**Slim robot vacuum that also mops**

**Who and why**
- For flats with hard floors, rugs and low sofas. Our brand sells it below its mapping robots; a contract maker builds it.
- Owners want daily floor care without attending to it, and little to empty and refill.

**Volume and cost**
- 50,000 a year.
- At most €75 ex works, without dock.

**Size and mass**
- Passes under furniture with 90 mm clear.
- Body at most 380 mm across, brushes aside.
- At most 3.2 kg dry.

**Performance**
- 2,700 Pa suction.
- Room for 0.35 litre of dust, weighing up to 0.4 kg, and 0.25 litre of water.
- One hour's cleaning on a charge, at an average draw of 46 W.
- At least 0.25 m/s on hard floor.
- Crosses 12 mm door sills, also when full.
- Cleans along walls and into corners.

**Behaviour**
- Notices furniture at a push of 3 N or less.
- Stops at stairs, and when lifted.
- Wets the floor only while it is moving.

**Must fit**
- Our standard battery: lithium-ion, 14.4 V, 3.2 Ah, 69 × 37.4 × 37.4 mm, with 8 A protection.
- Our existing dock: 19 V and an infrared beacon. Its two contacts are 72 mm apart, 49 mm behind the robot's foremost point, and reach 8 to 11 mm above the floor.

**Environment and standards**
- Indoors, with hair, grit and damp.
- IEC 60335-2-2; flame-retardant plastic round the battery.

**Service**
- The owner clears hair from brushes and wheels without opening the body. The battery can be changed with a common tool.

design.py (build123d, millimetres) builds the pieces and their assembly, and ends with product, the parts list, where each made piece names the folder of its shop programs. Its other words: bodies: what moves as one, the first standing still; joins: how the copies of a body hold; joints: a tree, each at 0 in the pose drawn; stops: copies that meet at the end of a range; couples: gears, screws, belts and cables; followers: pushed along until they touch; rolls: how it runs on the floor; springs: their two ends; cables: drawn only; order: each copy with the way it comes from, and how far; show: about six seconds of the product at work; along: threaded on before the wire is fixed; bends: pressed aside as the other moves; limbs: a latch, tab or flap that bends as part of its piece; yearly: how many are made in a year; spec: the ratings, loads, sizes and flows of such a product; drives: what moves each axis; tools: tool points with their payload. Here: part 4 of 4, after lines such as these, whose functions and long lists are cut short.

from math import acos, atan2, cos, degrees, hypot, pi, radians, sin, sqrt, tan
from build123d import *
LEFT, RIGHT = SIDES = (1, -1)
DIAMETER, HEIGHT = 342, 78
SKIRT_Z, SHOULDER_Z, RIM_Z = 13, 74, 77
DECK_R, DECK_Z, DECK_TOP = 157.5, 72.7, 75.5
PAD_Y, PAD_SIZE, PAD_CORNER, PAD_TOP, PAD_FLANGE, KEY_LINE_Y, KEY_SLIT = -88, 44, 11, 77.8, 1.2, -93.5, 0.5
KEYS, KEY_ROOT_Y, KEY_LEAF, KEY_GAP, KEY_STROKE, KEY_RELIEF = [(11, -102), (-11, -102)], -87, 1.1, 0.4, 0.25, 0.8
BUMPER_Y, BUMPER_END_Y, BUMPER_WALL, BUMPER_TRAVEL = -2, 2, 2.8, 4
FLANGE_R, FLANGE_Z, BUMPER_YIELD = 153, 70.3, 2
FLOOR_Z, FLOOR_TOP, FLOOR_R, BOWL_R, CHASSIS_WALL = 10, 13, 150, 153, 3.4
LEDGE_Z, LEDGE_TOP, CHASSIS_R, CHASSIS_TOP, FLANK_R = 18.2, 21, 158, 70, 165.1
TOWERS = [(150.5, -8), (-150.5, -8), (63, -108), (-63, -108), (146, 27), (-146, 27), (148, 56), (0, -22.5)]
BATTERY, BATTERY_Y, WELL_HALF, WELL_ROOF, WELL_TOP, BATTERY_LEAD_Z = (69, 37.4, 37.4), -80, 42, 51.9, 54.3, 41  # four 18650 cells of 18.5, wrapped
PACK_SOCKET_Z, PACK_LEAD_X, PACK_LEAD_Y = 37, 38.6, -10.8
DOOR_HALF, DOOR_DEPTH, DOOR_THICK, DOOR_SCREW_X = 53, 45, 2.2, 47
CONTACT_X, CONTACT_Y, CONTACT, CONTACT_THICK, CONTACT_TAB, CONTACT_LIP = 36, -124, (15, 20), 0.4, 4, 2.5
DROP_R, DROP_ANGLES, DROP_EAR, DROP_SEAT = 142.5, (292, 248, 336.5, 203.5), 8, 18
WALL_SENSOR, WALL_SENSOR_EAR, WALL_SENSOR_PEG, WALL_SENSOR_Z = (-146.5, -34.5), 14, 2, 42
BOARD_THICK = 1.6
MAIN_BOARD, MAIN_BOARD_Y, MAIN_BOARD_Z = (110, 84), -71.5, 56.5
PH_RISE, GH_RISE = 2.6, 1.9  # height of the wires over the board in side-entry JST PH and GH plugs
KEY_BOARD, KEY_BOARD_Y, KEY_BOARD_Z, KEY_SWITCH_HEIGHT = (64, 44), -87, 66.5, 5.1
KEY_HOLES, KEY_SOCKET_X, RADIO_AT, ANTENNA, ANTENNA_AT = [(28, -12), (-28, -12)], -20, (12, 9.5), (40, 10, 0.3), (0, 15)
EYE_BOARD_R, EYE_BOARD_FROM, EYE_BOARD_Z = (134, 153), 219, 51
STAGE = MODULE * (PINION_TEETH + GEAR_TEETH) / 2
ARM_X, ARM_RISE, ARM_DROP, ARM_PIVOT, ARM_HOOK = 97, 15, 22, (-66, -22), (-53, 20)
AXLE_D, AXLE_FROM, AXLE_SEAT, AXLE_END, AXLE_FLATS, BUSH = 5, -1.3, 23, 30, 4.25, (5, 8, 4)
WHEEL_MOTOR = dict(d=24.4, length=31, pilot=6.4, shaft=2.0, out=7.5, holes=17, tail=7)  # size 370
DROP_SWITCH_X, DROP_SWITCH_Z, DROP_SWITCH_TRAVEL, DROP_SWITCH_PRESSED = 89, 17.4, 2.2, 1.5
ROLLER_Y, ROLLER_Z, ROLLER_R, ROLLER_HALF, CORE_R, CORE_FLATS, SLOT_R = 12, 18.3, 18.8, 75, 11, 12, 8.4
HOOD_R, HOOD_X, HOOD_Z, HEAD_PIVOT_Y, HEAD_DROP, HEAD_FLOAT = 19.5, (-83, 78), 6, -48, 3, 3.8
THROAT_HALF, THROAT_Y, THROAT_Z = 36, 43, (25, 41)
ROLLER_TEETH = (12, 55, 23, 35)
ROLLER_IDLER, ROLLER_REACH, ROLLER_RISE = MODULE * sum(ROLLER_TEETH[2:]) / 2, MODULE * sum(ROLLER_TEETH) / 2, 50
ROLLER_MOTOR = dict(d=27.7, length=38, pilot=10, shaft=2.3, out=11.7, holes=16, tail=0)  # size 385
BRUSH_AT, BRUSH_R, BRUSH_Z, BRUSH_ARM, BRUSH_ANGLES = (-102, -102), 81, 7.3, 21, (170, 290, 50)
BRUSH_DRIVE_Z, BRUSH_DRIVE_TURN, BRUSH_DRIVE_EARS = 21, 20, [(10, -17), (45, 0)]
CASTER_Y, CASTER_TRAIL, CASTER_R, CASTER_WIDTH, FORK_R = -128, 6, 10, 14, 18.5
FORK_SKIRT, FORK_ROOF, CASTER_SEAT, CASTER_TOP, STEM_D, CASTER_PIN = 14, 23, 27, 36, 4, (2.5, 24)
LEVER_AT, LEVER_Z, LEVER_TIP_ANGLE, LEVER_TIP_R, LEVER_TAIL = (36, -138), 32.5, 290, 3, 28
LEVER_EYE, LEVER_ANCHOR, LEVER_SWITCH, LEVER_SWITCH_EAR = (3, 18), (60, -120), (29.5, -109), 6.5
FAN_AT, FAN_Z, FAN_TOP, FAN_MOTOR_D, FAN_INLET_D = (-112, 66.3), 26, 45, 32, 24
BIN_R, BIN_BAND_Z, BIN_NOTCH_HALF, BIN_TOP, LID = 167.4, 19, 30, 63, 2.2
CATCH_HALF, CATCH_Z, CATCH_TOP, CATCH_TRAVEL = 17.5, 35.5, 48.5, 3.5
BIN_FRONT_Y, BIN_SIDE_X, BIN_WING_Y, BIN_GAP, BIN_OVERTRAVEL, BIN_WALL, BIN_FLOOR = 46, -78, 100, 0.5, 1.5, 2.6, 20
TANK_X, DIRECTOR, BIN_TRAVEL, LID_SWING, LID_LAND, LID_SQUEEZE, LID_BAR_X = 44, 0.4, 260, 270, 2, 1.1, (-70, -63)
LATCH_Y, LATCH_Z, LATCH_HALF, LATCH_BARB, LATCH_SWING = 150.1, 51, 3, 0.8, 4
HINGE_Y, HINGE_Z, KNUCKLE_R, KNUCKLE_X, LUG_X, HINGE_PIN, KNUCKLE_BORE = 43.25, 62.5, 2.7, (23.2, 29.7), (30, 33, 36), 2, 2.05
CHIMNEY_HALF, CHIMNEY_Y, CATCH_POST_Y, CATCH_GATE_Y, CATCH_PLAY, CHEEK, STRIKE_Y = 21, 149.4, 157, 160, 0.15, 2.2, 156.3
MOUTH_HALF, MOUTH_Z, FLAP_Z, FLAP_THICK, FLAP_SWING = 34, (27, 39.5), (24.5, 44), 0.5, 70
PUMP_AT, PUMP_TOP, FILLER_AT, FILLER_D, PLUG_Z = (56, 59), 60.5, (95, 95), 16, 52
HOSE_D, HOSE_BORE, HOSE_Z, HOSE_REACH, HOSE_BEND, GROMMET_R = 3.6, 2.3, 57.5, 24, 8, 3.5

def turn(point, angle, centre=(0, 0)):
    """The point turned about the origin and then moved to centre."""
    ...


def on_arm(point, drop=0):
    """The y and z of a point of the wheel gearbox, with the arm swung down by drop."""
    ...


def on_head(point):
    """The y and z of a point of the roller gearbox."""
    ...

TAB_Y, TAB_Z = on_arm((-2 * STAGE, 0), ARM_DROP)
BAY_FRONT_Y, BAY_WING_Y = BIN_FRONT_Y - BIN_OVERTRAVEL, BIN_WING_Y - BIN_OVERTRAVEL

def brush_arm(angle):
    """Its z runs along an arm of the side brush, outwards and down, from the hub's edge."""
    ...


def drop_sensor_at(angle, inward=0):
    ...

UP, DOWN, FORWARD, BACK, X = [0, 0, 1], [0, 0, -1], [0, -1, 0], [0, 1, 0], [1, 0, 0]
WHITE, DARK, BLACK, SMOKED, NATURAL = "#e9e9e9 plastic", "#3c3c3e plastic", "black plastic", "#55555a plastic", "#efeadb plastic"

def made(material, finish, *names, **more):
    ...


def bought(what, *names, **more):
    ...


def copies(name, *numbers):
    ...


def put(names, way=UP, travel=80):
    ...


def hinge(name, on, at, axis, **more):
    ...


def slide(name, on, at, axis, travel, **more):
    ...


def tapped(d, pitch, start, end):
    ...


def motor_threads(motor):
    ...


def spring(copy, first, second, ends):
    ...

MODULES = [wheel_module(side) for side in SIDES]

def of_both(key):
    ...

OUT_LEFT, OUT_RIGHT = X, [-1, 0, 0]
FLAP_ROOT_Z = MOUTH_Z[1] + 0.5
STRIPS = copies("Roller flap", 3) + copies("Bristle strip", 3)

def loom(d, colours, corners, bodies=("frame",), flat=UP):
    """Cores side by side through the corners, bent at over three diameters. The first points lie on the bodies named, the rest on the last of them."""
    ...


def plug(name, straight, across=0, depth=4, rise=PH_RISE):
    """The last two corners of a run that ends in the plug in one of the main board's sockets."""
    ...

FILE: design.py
def side_cables(s):
    """Wheel motor with its encoder, wheel-drop switch, bumper switch, two drop sensors and the charging pad of one side."""
    name, tail_x = "left" if s == LEFT else "right", s * (ARM_X - WHEEL_MOTOR["length"] - 3.8)
    tail = [(tail_x, *on_arm((-3 * STAGE - WHEEL_MOTOR["d"] / 2 + reach, 0))) for reach in (2, -9)]
    front, side = [(s * x, y) for x, y in (drop_sensor_at(a) for a in DROP_ANGLES[::2])]
    lift_x, eye_top, switch_top = s * (DROP_SWITCH_X - 2.9), FLOOR_TOP + 13, LEVER_Z + 3.8
    switch, tab = (s * LEVER_SWITCH[0], LEVER_SWITCH[1] + 1.5), (s * CONTACT_X, CONTACT_Y + CONTACT[1] / 2 - 2)
    return [*loom(1, CORES[:5], [*tail, (s * 86, tail[1][1], 45), *plug(f"{name} wheel", 31)], (f"{name} arm",) * 3 + ("frame",)),
            *loom(0.9, CORES[:2], [(lift_x, TAB_Y + 4.8, 22), (s * 81, TAB_Y + 4.8, 22), (s * 81, TAB_Y + 3.5, 57), *plug(f"{name} lift", 12, rise=GH_RISE)]),
            *loom(0.9, CORES[:3], [(*switch, switch_top), (*switch, 47), (s * 27.5, -124, 47), *plug(f"{name} bumper", 10.5)]),
            *loom(0.9, CORES[:4], [(*front, eye_top), (*front, 36), (s * 40, -124, 48), *plug(f"{name} front drop", 10.5)]),
            *loom(0.9, CORES[:4], [(*side, eye_top), (*side, 40), (s * 124, -85, 54), (s * 108, -88, 57), (s * 88, -82, 65), (s * 84, -58, 65), *plug(f"{name} side drop", 12)]),
            *loom(1.2, [CORES[s < 0]], [(*tab, FLOOR_TOP + CONTACT_THICK), (*tab, 22.5), (s * 25, -119, 25), (s * 22, -120, 42.5), (16 + s * 1.2, -123, 46 + 3 * s), *plug("pads", 9.5, s)])]


CORES = ("red", "black", "white", "yellow", "blue", "green", "orange", "grey")
PLUG_LEVEL, KEY_PLUG_LEVEL, EYE_PLUG_LEVEL = MAIN_BOARD_Z + BOARD_THICK + PH_RISE, KEY_BOARD_Z + BOARD_THICK + GH_RISE, EYE_BOARD_Z - BOARD_THICK - PH_RISE
ROLLER_TAGS = [(HOOD_X[1] - ROLLER_MOTOR["length"] - 4, *on_head((-ROLLER_REACH, s * (ROLLER_MOTOR["d"] / 2 - 3)))) for s in SIDES]
BRUSH_TAIL, WALL_TAIL = turn((28, 4), BRUSH_DRIVE_TURN, BRUSH_AT), (WALL_SENSOR[0] + 1.5, WALL_SENSOR[1] - 4)
KEY_EDGE, PUMP_LEAD_Z, FOLD_Z = KEY_BOARD_Y + KEY_BOARD[1] / 2, PLUG_Z + 5, (EYE_PLUG_LEVEL + PLUG_LEVEL) / 2
COAX = (RADIO_AT[0] + 6, KEY_BOARD_Y + RADIO_AT[1] + 5, KEY_BOARD_Z + BOARD_THICK + 2.4)
PACK_LEAD = [(PACK_LEAD_X, BATTERY_Y + y, z) for y, z in ((PACK_LEAD_Y, FLOOR_Z + DOOR_THICK + BATTERY[2] - 11), (PACK_LEAD_Y, 16), (0, 16), (0, PACK_SOCKET_Z))]
CABLES = [
    *side_cables(LEFT), *side_cables(RIGHT),
    *loom(1.6, ("red", "white", "black"), PACK_LEAD, flat=BACK),  # its loop lets the pack out of the well before it is unplugged
    *loom(1.2, ("red", "red", "red", "white", "black", "black", "black"), [(WELL_HALF + 4.2, BATTERY_Y, BATTERY_LEAD_Z), (56, BATTERY_Y, BATTERY_LEAD_Z), (78, -90, BATTERY_LEAD_Z), *plug("battery", 23, depth=7)]),
    *loom(1.4, CORES[:4], [(-96, 45, FAN_TOP), (-96, 45, 58), (-70, 25, 60), *plug("blower", 30, depth=7)]),
    *loom(1.3, ["red"], [ROLLER_TAGS[0], (23, ROLLER_TAGS[0][1], ROLLER_TAGS[0][2] + 1), *plug("roller", 12, 1.25, 7)], ("head", "frame")),
    *loom(1.3, ["black"], [ROLLER_TAGS[1], (26, *ROLLER_TAGS[1][1:]), (26.5, -13, 50), *plug("roller", 12, -1.25, 7)], ("head", "frame")),
    *loom(1.1, CORES[:2], [(*BRUSH_TAIL, BRUSH_DRIVE_Z + 32), (*BRUSH_TAIL, PLUG_LEVEL), *plug("side brush", 10)]),
    *loom(1.1, CORES[:2], [(PUMP_AT[0], BAY_FRONT_Y - CHASSIS_WALL - 0.65, PUMP_LEAD_Z), (PUMP_AT[0], 20, PUMP_LEAD_Z), *plug("pump", 38)]),
    *loom(1.1, CORES[:2], [(PUMP_AT[0], BIN_FRONT_Y + BIN_WALL + 0.7, PUMP_LEAD_Z), (PUMP_AT[0], PUMP_AT[1] - 7.4, PUMP_LEAD_Z)], ("bin",)),
    *loom(0.9, CORES[:4], [(*WALL_TAIL, WALL_SENSOR_Z + 10), (*WALL_TAIL, 63), (-129, -62, 63), (-123, -88, 63), *plug("wall", 45)]),
    # This one is folded, and like the next long enough to be plugged in with the shell lifted
    *loom(1, CORES, [(0, -EYE_BOARD_R[0] - 4, EYE_PLUG_LEVEL), (0, -115, EYE_PLUG_LEVEL), (0, -115, FOLD_Z), (0, -149, FOLD_Z), *plug("eyes", 35.5)]),
    *loom(0.9, CORES[:6], [(KEY_SOCKET_X, KEY_EDGE - 3, KEY_PLUG_LEVEL), (KEY_SOCKET_X, KEY_EDGE + 5, KEY_PLUG_LEVEL), (-24, -52, 66.5), (-31, -36, 66.5), (-31, -4, 65), *plug("keys", 25.5)]),
    *loom(1.1, ["grey"], [COAX, (COAX[0], KEY_EDGE + 3, COAX[2]), (14, -52, 68.5), (0, -6, 68.5), (0, 4, 68.5), (0, 9, DECK_Z - 1), (ANTENNA_AT[0], ANTENNA_AT[1] - 1.5, DECK_Z - 1)]),
]

product = {
    "name": "Robot vacuum cleaner with mop",
    "yearly": 50000,
    "pieces": {
        **made("ABS", WHITE, "Upper shell", "Top plate", "Bumper", "Bumper strip", "Bin catch"),
        **made("ABS", "#c47a3c paint", "Button pad"),
        **made("PC", "#101012 plastic", "Bumper window"),
        **made("PC-ABS V0", DARK, "Chassis", "Battery door"),
        **made("ABS", DARK, "Left wheel housing", "Right wheel housing", "Roller housing", "Guard", "Fan duct", "Mop plate", "Mesh frame", "Roller core"),
        **made("ABS", BLACK, "Sensor baffle"),
        **made("PC", SMOKED, "Bin", "Bin lid", "Tank cover"),
        **made("PA6-GF30", BLACK, "Left gear case", "Right gear case", "Left gear cover", "Right gear cover", "Roller gear case", "Roller gear cover", "Caster fork", "Wheel", "Output gear"),
        **made("acetal (POM)", NATURAL, "Cluster gear", "Roller cluster gear", "Bumper lever", "Caster roller", "Roller drive end", "Roller idle end", "Bearing cap", "Pivot cap"),
        **made("PA6", NATURAL, "Wheel pinion", "Roller pinion", "Roller drive gear"),
        **made("PA6", BLACK, "Side brush hub"),
        **made("TPE", "black rubber", "Tyre", "Scraper"),
        **made("TPE", "#d9622b rubber", "Roller flap"),
        **made("silicone", "grey rubber", "Bellows", "Fan cradle", "Tank plug", "Hose grommet", "Exhaust boot"),
        **made("rubber NBR", "black rubber", "Inlet flap"),
        **made("foam", "black foam", "Inlet gasket", "Duct gasket", "Lid gasket", "Filter gasket", "Battery pad", "Foam filter"),
        **made("felt", "grey felt", "Felt washer"),
        **made("fabric", "#b9c3cc fabric", "Mop cloth"),
        **made("cold-heading steel C10C", "zinc steel", "Axle", threads=[tapped(2.5, 0.45, (0, 0, AXLE_END), (0, 0, AXLE_END - 5))]),
        **made("cold-heading steel C10C", "zinc steel", "Caster stem"),
        **made("mild steel S235", "zinc steel", "Counterweight", "Left nose block", "Right nose block"),
        **made("brass C260", "nickel", "Charging pad", set=True),
        **made("spring steel", "steel", "Suspension spring", "Lever spring"),
        **made("stainless steel 304", "stainless steel", "Catch spring"),
        **made("FR4", "green", "Main board", "Button board", "Sensor board"),
        **bought("TAPPING 2.9x9.5", "Shell screw", "Housing screw", "Gearmotor screw", "Duct screw", "Main board screw"),
        **bought("TAPPING 2.9x16", "Counterweight screw"),
        **bought("TAPPING 2.2x6.5", "Strip screw", "Lever screw", "Bumper switch screw", "Gear case screw", "Wheel-drop switch screw", "Pivot cap screw", "Roller cover screw",
                 "Roller case screw", "Catch screw", "Drop sensor screw", "Wall sensor screw", "Button board screw", "Sensor board screw", "Baffle screw"),
        # The M2.5 screws are bought with a nylon locking patch
        **bought("ISO7045 M2.5x5", "Wheel motor screw", "Roller motor screw"),
        **bought("ISO7045 M2.5x6", "Wheel screw"),
        **bought("ISO7045 M2.5x8", "Side brush screw"),
        **bought("MAGNET 6x3", "Bin magnet", "Mop magnet"),
        **bought("ISO10642 M3x8", "Door screw"),
        **bought("INSERT M3x4", "Door insert"),
        **bought("ISO7089 M2.5", "Lever washer", "Catch washer"),
        **bought("DIN6799 3.2", "Caster clip"),
        **bought("ISO2338 2x20", "Gear pin"),
        **bought("ISO2338 2x12", "Roller gear pin"),
        **bought("ISO2338 3x14", "Roller pin"),
        **bought("knurled steel pin 3 x 26", "Pivot pin", material="steel", finish="zinc steel", grams=1.4),
        **bought("ISO2338 2.5x24", "Caster pin"),
        **bought("stainless steel pin 2 x 12", "Hinge pin", material="stainless steel 304", finish="stainless steel", grams=0.3),
        **bought("BEARING 6800", "Drive bearing inner", "Drive bearing outer"),
        **bought("BEARING 683", "End bearing inner", "End bearing outer"),
        **bought("sintered bronze bush 5 x 8 x 4, oiled", "Outer bush", material="sintered bronze", finish="bronze", grams=0.8),
        **bought("sintered bronze bush 4 x 8 x 4, oiled", "Inner bush", material="sintered bronze", finish="bronze", grams=1),
        **bought("brushed DC motor 370, 12 V 3 W, 5000 rpm, with knurled shaft, Hall encoder and suppression capacitors", "Wheel motor", material="steel", finish="zinc steel", grams=36,
                 threads=motor_threads(WHEEL_MOTOR)),
        **bought("brushed DC motor 370, 12 V 3 W, 5000 rpm, with knurled shaft, Hall encoder and suppression capacitors", "Wheel motor rotor", material="steel", finish="steel", grams=20),
        **bought("brushed DC motor 385, 14.4 V 10 W, 8400 rpm, with knurled shaft and suppression capacitors", "Roller motor", material="steel", finish="zinc steel", grams=52, threads=motor_threads(ROLLER_MOTOR)),
        **bought("brushed DC motor 385, 14.4 V 10 W, 8400 rpm, with knurled shaft and suppression capacitors", "Roller motor rotor", material="steel", finish="steel", grams=28),
        **bought("side brush gear motor 14.4 V 1.5 W, 50:1, 160 rpm, with suppression capacitors", "Side brush gearmotor", material="PA6", finish="grey plastic", grams=48),
        **bought("side brush gear motor 14.4 V 1.5 W, 50:1, 160 rpm, with suppression capacitors", "Side brush shaft", material="acetal (POM)", finish=NATURAL, grams=3,
                 threads=[tapped(2.5, 0.45, (0, 0, BRUSH_Z + 2.9), (0, 0, BRUSH_Z + 10.5))]),
        **bought("brushless motor with centrifugal blower, 14.4 V 32 W, 24000 rpm, 2700 Pa, with driver, PWM input and speed output", "Blower", material="PBT-GF30", finish=BLACK, grams=95),
        **bought("brushless motor with centrifugal blower, 14.4 V 32 W, 24000 rpm, 2700 Pa, with driver, PWM input and speed output", "Blower impeller", material="PBT-GF30", finish="grey plastic", grams=35),
        **bought("lithium-ion battery pack 14.4 V 3.2 Ah, four 18650 cells of 10 A, with 8 A protection and thermistor", "Battery", material="PVC", finish="#1f55b5 plastic", grams=213),
        **bought("diaphragm water pump 14.4 V 0.7 W", "Water pump", material="PP", finish="grey plastic", grams=16),
        **bought("silicone duckbill valve for a 4 mm nozzle, opens at 2 kPa", "Drip valve", material="silicone", finish="white rubber", grams=0.1),
        **bought("self-adhesive 2.4 GHz antenna 40 x 10, with 100 mm coaxial lead and plug", "Antenna", material="PET", finish=BLACK, grams=0.6),
        **bought("silicone hose 2.3 x 3.6, 50 mm", "Suction hose", material="silicone", finish="white rubber", grams=0.4),
        **bought("microswitch 0.1 A with bracket, trips at 0.7 of 2.2 mm", "Wheel-drop switch", material="PBT-GF30", finish=BLACK, grams=1.5),
        **bought("microswitch 0.1 A with bracket, trips at 0.7 of 2.2 mm", "Switch plunger", material="acetal (POM)", finish="red plastic", grams=0.1),
        **bought("slotted optical switch 3.3 V", "Bumper switch", material="PC", finish=BLACK, grams=1),
        **bought("infrared drop sensor module 3.3 V", "Drop sensor", material="PC", finish=BLACK, grams=4),
        **bought("infrared wall sensor module 3.3 V", "Wall sensor", material="PC", finish=BLACK, grams=3),
        **bought("three-pole keyed panel socket 10 A, with the pack's plug", "Battery socket", material="PA6", finish="white plastic", grams=2),
        **bought("two-pole spring pin connector 1 A, 3 mm stroke", "Spring contacts", material="PA6", finish=BLACK, grams=1.5),
        **bought("two-pole contact pad connector 1 A", "Tank contacts", material="PA6", finish=BLACK, grams=1.5),
        **bought("pleated air filter 98 x 35 x 10", "Pleated filter", material="PET", finish="white plastic", grams=10),
        **bought("nylon bristle strip 146 mm with dovetail back", "Bristle strip", material="PA6", finish=BLACK, grams=2),
        **bought("nylon bristle tuft 67 mm with anchor wire", "Bristle tuft", material="PA6", finish=BLACK, grams=0.4),
    },
    "bodies": {
        "frame": ["Chassis-1"],
        **MODULES[0]["bodies"], **MODULES[1]["bodies"],
        "bumper": ["Bumper-1", "Bumper window-1", "Bumper strip-1", *copies("Strip screw", 6)],
        "caster swivel": ["Caster fork-1", "Caster stem-1", "Caster clip-1", "Caster pin-1"],
        "caster roller": ["Caster roller-1"],
        "head": ["Roller housing-1", "Bellows-1", "Roller gear case-1", "Roller gear cover-1", *copies("Roller cover screw", 3), *copies("Roller case screw", 2), "Roller motor-1",
                 *copies("Roller motor screw", 2), "Roller gear pin-1", "Drive bearing outer-1", "End bearing outer-1", "Bearing cap-1", "Guard-1", "Scraper-1"],
        "roller": ["Roller core-1", *STRIPS, "Roller drive end-1", "Roller idle end-1", "Roller pin-1", "End bearing inner-1", "Roller drive gear-1", "Drive bearing inner-1"],
        "roller gear": ["Roller cluster gear-1"],
        "roller rotor": ["Roller motor rotor-1", "Roller pinion-1"],
        "side brush": ["Side brush shaft-1", "Side brush hub-1", *copies("Bristle tuft", 3), "Side brush screw-1"],
        "fan": ["Blower impeller-1"],
        "bin": ["Bin-1", "Tank cover-1", "Tank plug-1", "Catch spring-1", "Pleated filter-1", "Foam filter-1", "Mesh frame-1", "Filter gasket-1", "Inlet flap-1", "Water pump-1",
                "Drip valve-1", "Suction hose-1", "Hose grommet-1", "Tank contacts-1", "Mop plate-1", "Mop cloth-1", *copies("Bin magnet", 2), *copies("Mop magnet", 2)],
        "bin catch": ["Bin catch-1", "Catch washer-1", "Catch screw-1"],
        "bin lid": ["Bin lid-1", "Lid gasket-1", *copies("Hinge pin", 2)],
    },
    "joins": [
        *of_both("joins"),
        ["Top plate-1", "Upper shell-1", "glue"], ["Bumper window-1", "Bumper-1", "glue"],  # double-sided tape
        ["Caster stem-1", "Caster fork-1", "press"], ["Caster pin-1", "Caster fork-1", "snap"],
        ["Bellows-1", "Roller housing-1", "press"], ["Guard-1", "Roller housing-1", "snap"], ["Scraper-1", "Guard-1", "snap"],
        ["Roller gear pin-1", "Roller gear case-1", "press"], ["Drive bearing outer-1", "Roller gear case-1", "press"], ["Drive bearing inner-1", "Roller drive gear-1", "press"],
        ["Roller pinion-1", "Roller motor rotor-1", "press"], ["End bearing outer-1", "Bearing cap-1", "press"], ["End bearing inner-1", "Roller pin-1", "press"],
        ["Roller pin-1", "Roller idle end-1", "press"], *[[part, "Roller core-1", "press"] for part in (*STRIPS, "Roller drive end-1", "Roller idle end-1")],
        *[[tuft, "Side brush hub-1", "press"] for tuft in copies("Bristle tuft", 3)],  # the anchor wire bites into the hole
        ["Inlet gasket-1", "Fan duct-1", "glue"], ["Duct gasket-1", "Fan duct-1", "glue"], ["Battery pad-1", "Chassis-1", "glue"], ["Lid gasket-1", "Bin lid-1", "glue"],
        ["Filter gasket-1", "Pleated filter-1", "glue"], ["Inlet flap-1", "Bin-1", "glue"], ["Antenna-1", "Upper shell-1", "glue"],
        ["Exhaust boot-1", "Blower-1", "press"], ["Drip valve-1", "Water pump-1", "press"],
        *[[pin, "Bin lid-1", "glue"] for pin in copies("Hinge pin", 2)],  # epoxy, which leaves the polycarbonate free of stress
        ["Tank cover-1", "Bin-1", "weld"], ["Tank plug-1", "Tank cover-1", "press"], ["Water pump-1", "Bin-1", "press"], ["Suction hose-1", "Water pump-1", "press"],
        ["Hose grommet-1", "Suction hose-1", "press"], ["Tank contacts-1", "Bin-1", "glue"],
        *[join for upper, lower in zip(copies("Bin magnet", 2), copies("Mop magnet", 2)) for join in ([upper, "Bin-1", "glue"], [lower, "Mop plate-1", "glue"], [lower, upper, "magnet"])],
        ["Mop cloth-1", "Mop plate-1", "glue"],  # hook tape, from which the cloth peels off for washing
        *[[part, "Chassis-1", "press"] for part in copies("Door insert", 2)],  # melted in
        *[[part, "Chassis-1", "stake"] for part in copies("Charging pad", 2)],  # two tabs folded over
    ],
    "joints": [
        *of_both("joints"),
        slide("bumper", "frame", (0, -CHASSIS_R, FLANGE_Z), BACK, BUMPER_TRAVEL),  # it also yields aside and yaws a little
        hinge("caster swivel", "frame", (0, CASTER_Y, CASTER_SEAT + 4), UP),
        hinge("caster roller", "caster swivel", (0, CASTER_Y + CASTER_TRAIL, CASTER_R), X),
        hinge("head", "frame", (0, HEAD_PIVOT_Y, ROLLER_Z), X, range=[-HEAD_DROP, HEAD_FLOAT], holds_by="load", lifted=True),  # it rides the floor on its skids
        *[hinge(body, "head", (HOOD_X[1] + 6, *on_head((-reach, 0))), X) for body, reach in (("roller", 0), ("roller gear", ROLLER_IDLER), ("roller rotor", ROLLER_REACH))],
        hinge("side brush", "frame", (*BRUSH_AT, BRUSH_DRIVE_Z), UP),
        hinge("fan", "frame", (*FAN_AT, FAN_Z), DOWN),
        slide("bin", "frame", (0, 100, SKIRT_Z), BACK, BIN_TRAVEL, comes_out=True, after={"bin catch": CATCH_TRAVEL}),
        slide("bin catch", "bin", (0, CATCH_POST_Y, CATCH_Z), DOWN, CATCH_TRAVEL),
        hinge("bin lid", "bin", (0, HINGE_Y, HINGE_Z), X, range=[0, LID_SWING], after={"bin catch": CATCH_TRAVEL, "bin": BIN_TRAVEL, "lid latch": LATCH_SWING}, holds_by="hand", lifted=True),
    ],
    "stops": [
        *of_both("stops"),
        {"joint": "bumper", "at": 0, "between": ["Bumper-1", "Upper shell-1"]}, {"joint": "bumper", "at": BUMPER_TRAVEL, "between": ["Bumper-1", "Chassis-1"]},
        {"joint": "head", "at": -HEAD_DROP, "between": ["Roller housing-1", "Chassis-1"]}, {"joint": "head", "at": HEAD_FLOAT, "between": ["Guard-1", "Chassis-1"]},
        {"joint": "bin catch", "at": 0, "between": ["Catch washer-1", "Bin-1"]}, {"joint": "bin catch", "at": CATCH_TRAVEL, "between": ["Bin catch-1", "Bin-1"]},
        *[{"joint": "bin lid", "at": angle, "between": ["Bin lid-1", "Bin-1"]} for angle in (0, LID_SWING)],
    ],
    "couples": [
        *of_both("couples"),
        {"follows": "roller gear", "drive": "roller", "ratio": -ROLLER_TEETH[3] / ROLLER_TEETH[2], "between": ["Roller cluster gear-1", "Roller drive gear-1"]},
        {"follows": "roller rotor", "drive": "roller gear", "ratio": -ROLLER_TEETH[1] / ROLLER_TEETH[0], "between": ["Roller pinion-1", "Roller cluster gear-1"]},
    ],
    "followers": of_both("followers"),
    "limbs": [{"name": "keys", "of": "Button pad-1", "box": [[-PAD_SIZE, PAD_Y - PAD_SIZE, KEY_BOARD_Z], [PAD_SIZE, KEY_ROOT_Y - 1, HEIGHT]], "at": [0, KEY_ROOT_Y - 1, PAD_TOP - KEY_LEAF / 2],
               "axis": X, "range": [0, round(degrees((KEY_GAP + KEY_STROKE) / (KEY_ROOT_Y - 1 - KEYS[0][1])), 1)]},
              {"name": "lid latch", "of": "Bin lid-1", "box": [[-10, CHIMNEY_Y - 0.5, LATCH_Z - 5], [10, LATCH_Y + 4, BIN_TOP - 0.5]], "at": [0, LATCH_Y + 0.7, BIN_TOP - 0.5],
               "axis": X, "range": [0, LATCH_SWING]},
              {"name": "inlet flap", "of": "Inlet flap-1", "box": [[-50, -30, -1], [50, FLAP_ROOT_Z - FLAP_Z[1], 2]], "at": [0, BIN_FRONT_Y + BIN_WALL, FLAP_ROOT_Z], "axis": X, "range": [0, FLAP_SWING]}],
    "bends": [["Bellows-1", "Bin-1"]],
    "springs": [*of_both("springs"), spring("Catch spring-1", "bin", "bin catch", [(0, CATCH_POST_Y, z) for z in (BIN_FLOOR, CATCH_Z)])],
    "drives": [
        *of_both("drives"),
        {"joint": "roller", "by": ["Roller motor-1", "Roller motor rotor-1"], "rated": 0.045, "peak": 0.25, "speed": 7200},
        {"joint": "side brush", "by": ["Side brush gearmotor-1", "Side brush shaft-1"], "rated": 0.03, "peak": 0.12, "speed": 960},
        {"joint": "fan", "by": ["Blower-1", "Blower impeller-1"], "rated": 0.009, "peak": 0.021, "speed": 144000},
    ],
    "rolls": {"along": FORWARD, "wheels": [["left wheel", "Tyre-1"], ["right wheel", "Tyre-2"], ["caster roller", "Caster roller-1"]]},
    "tools": [{"on": "Bin-1", "at": [30, 100, BIN_FLOOR], "payload_kg": 0.4}],
    # Rails: the pack gives 14.4 V (12 to 16.8) and 8 A through its protection, the 10 A fuse F1 and the main switch Q1; cleaning takes 3.7 A, and all drives at their
    #   limits 7.9 A. The start key or the dock closes Q1 and the controller holds it; with Q1 open nothing draws current. The AP63203 makes 3.3 V, 2 A behind it.
    #   The dock's 19 V reach the pack through the pads and the MAX1873 charger (16.8 V, 0.8 A), which needs neither pack nor controller to start.
    # Wheel motors: a DRV8870 each (1 A limit); Hall encoders: controller inputs; one five-core cable a side. No brakes: the bridges short the motors.
    # Roller motor (0.7 A): a DRV8870 (2.75 A limit) and a 3 A plug. Side brush (0.1 A, with shunt and resettable fuse) and pump (0.05 A, over the spring contacts):
    #   an AO3400A and an SS34 each. A pair of wires each.
    # Blower: its own driver, 2.2 A (2.7 at 12 V), with PWM in and speed out; four cores. On hard floor the controller slows it, to save at least 0.5 A on average.
    # Four drop sensors and the wall sensor: ADC inputs, four cores each. Bumper switches (three cores) and wheel-drop switches (two): controller inputs.
    #   The wheel-drop switches have JST GH plugs, which don't mate with the two-pole PH sockets of pump, side brush and pads.
    # Sensor board: eight-core ribbon. Keys and Wi-Fi: six cores, and a coaxial lead to the antenna. A key, a drop or a lifted wheel makes the controller switch
    #   all drives off; a long press on the start key, or the watchdog, opens Q1. The controller lets the robot back only along the track it has just driven.
    "cables": CABLES,
    "order": [
        {"put": ["Chassis-1"]},
        put([*copies("Door insert", 2), *copies("Charging pad", 2), "Battery pad-1"], DOWN, 50),
        put([*copies("Drop sensor", 4), "Spring contacts-1", "Battery socket-1", "Felt washer-1", "Fan cradle-1"]), put(copies("Drop sensor screw", 4)),
        {"group": "caster roller", "steps": [{"put": ["Caster roller-1"]}, put("Caster pin-1", OUT_LEFT, 30)]},
        {"group": "caster", "steps": [{"put": ["Caster fork-1"]}, put("Caster stem-1", DOWN, 35), put("@caster roller", DOWN, 25)]},
        put("@caster", DOWN, 35), put("Caster clip-1", OUT_RIGHT, 8),
        put(["Side brush gearmotor-1", "Side brush shaft-1"]), put(copies("Gearmotor screw", 2)),
        *of_both("steps"),
        put(["Wall sensor-1", "Sensor baffle-1"]), put(["Wall sensor screw-1", *copies("Baffle screw", 2)]),
        {"group": "roller drive", "steps": [{"put": ["Roller gear case-1"]}, put(["Drive bearing outer-1", "Drive bearing inner-1"], OUT_LEFT, 20), put("Roller gear pin-1", OUT_LEFT, 20),
                                            put(["Roller motor-1", "Roller motor rotor-1"], OUT_RIGHT, 20), put(copies("Roller motor screw", 2), OUT_LEFT, 15), put("Roller pinion-1", OUT_LEFT, 10),
                                            put("Roller drive gear-1", OUT_LEFT, 15), put("Roller cluster gear-1", OUT_LEFT, 15), put("Roller gear cover-1", OUT_LEFT, 10),
                                            put(copies("Roller cover screw", 3), OUT_LEFT, 10)]},
        {"group": "head", "steps": [{"put": ["Roller housing-1"]}, put("@roller drive", OUT_LEFT, 50), put(copies("Roller case screw", 2), OUT_RIGHT, 10), put("Bellows-1", BACK, 10)]},
        put("@head"), put(copies("Pivot cap", 2)), put(copies("Pivot cap screw", 2)),
        {"group": "blower", "steps": [{"put": ["Blower-1", "Blower impeller-1"]}, put("Exhaust boot-1", OUT_RIGHT, 10)]},
        put("@blower"),
        {"group": "duct", "steps": [{"put": ["Fan duct-1"]}, put("Inlet gasket-1", DOWN, 10), put("Duct gasket-1", BACK, 10)]},
        put("@duct"), put(copies("Duct screw", 2)),
        put("Main board-1"), put(copies("Main board screw", 4)),
        {"group": "hose", "steps": [{"put": ["Suction hose-1"]}, put("Hose grommet-1", FORWARD, 6)]},
        {"group": "pump", "steps": [{"put": ["Water pump-1"]}, put("@hose", BACK, 10)]},
        {"group": "bin lid", "steps": [{"put": ["Bin lid-1"]}, put("Lid gasket-1", DOWN, 10)]},
        {"group": "filter", "steps": [{"put": ["Mesh frame-1"]}, *[put(layer, OUT_RIGHT, 20) for layer in ("Foam filter-1", "Pleated filter-1", "Filter gasket-1")]]},
        {"group": "mop", "steps": [{"put": ["Mop plate-1"]}, put(copies("Mop magnet", 2), UP, 10), put("Mop cloth-1", DOWN, 10)]},
        {"group": "bin", "steps": [{"put": ["Bin-1"]}, put("@pump"), put("Drip valve-1", DOWN, 10), put("Inlet flap-1", BACK, 20), put(["Tank contacts-1", "Catch spring-1"]), put("@filter"),
                                   put("Bin catch-1"), put("Catch washer-1", DOWN, 10), put("Catch screw-1", DOWN, 15), put(copies("Bin magnet", 2), DOWN, 10), put("Tank cover-1"),
                                   put("Tank plug-1"), put("@bin lid"), put("Hinge pin-1", OUT_LEFT, 13), put("Hinge pin-2", OUT_RIGHT, 13), put("@mop", DOWN, 20)]},
        put("@bin", BACK, 130),
        {"group": "bumper", "steps": [{"put": ["Bumper-1"]}, put("Bumper window-1", FORWARD, 170)]},
        put("@bumper"),
        {"group": "lid", "steps": [{"put": ["Upper shell-1"]}, put("Button pad-1", UP, 10), put("Top plate-1", UP, 10), put("Counterweight-1", DOWN, 70), put(["Left nose block-1", "Right nose block-1"], DOWN, 70),
                                   put(copies("Counterweight screw", 4), DOWN, 70), put(["Button board-1", "Sensor board-1", "Antenna-1"], DOWN, 70),
                                   put([*copies("Button board screw", 2), *copies("Sensor board screw", 4)], DOWN, 70)]},
        put("@lid"), put(copies("Shell screw", len(TOWERS)), DOWN, 65),
        put("Bumper strip-1", DOWN, 20), put(copies("Strip screw", 6), DOWN, 20),
        put("Battery-1", DOWN, 55), put("Battery door-1", DOWN, 15), put(copies("Door screw", 2), DOWN, 20),
        {"group": "end bearing", "steps": [{"put": ["Bearing cap-1"]}, put(["End bearing outer-1", "End bearing inner-1"], OUT_LEFT, 10)]},
        {"group": "roller", "steps": [{"put": ["Roller core-1"]}, put(STRIPS, OUT_LEFT, 150), put("Roller drive end-1", OUT_LEFT, 15), put("Roller idle end-1", OUT_RIGHT, 15),
                                      put("Roller pin-1", OUT_RIGHT, 15), put("@end bearing", OUT_RIGHT, 10)]},
        {"put": ["@roller"], "path": [[-5.6, 0, 0], [0, 0, -45]]},
        {"group": "guard", "steps": [{"put": ["Guard-1"]}, put("Scraper-1", DOWN, 10)]},
        put("@guard", DOWN, 30),
        {"group": "side brush", "steps": [{"put": ["Side brush hub-1"]}, *[put(f"Bristle tuft-{k + 1}", list(brush_arm(a).z_dir), 12) for k, a in enumerate(BRUSH_ANGLES)]]},
        put("@side brush", DOWN, 20), put("Side brush screw-1", DOWN, 15),
    ],
    "show": [
        {"move": {"roll": 250, "roller": 1440, "side brush": 720, "fan": 3600}, "seconds": 2, "steady": True},
        {"move": {"bumper": BUMPER_TRAVEL, "head": HEAD_FLOAT, "roller": 1800, "side brush": 900, "fan": 4500}, "seconds": 0.5, "steady": True},
        {"move": {"roll": 0, "bumper": 0, "head": 0, "caster swivel": 180, "roller": 2880, "side brush": 1440, "fan": 7200}, "seconds": 1.5, "steady": True},
        {"move": {"bin catch": CATCH_TRAVEL}, "seconds": 0.4},
        {"move": {"bin": BIN_TRAVEL}, "seconds": 1},
        {"move": {"lid latch": LATCH_SWING}, "seconds": 0.2},
        {"move": {"bin lid": 140}, "seconds": 0.8},
    ],
    "spec": {"size": [DIAMETER, DIAMETER, HEIGHT], "grams": 3120, "volts": 14.4, "watts": 46, "run_hours": 1,
             "flows": [{"of": "air", "in": [0, THROAT_Y - 7, sum(THROAT_Z) / 2], "out": [FAN_AT[0] - 36, FAN_AT[1] - 21, FAN_Z + 9], "open": {"inlet flap": FLAP_SWING}},
                       {"of": "water", "in": [PUMP_AT[0], PUMP_AT[1] + HOSE_REACH, BIN_FLOOR + 3], "out": [*PUMP_AT, FLOOR_Z + 1]}]},
}
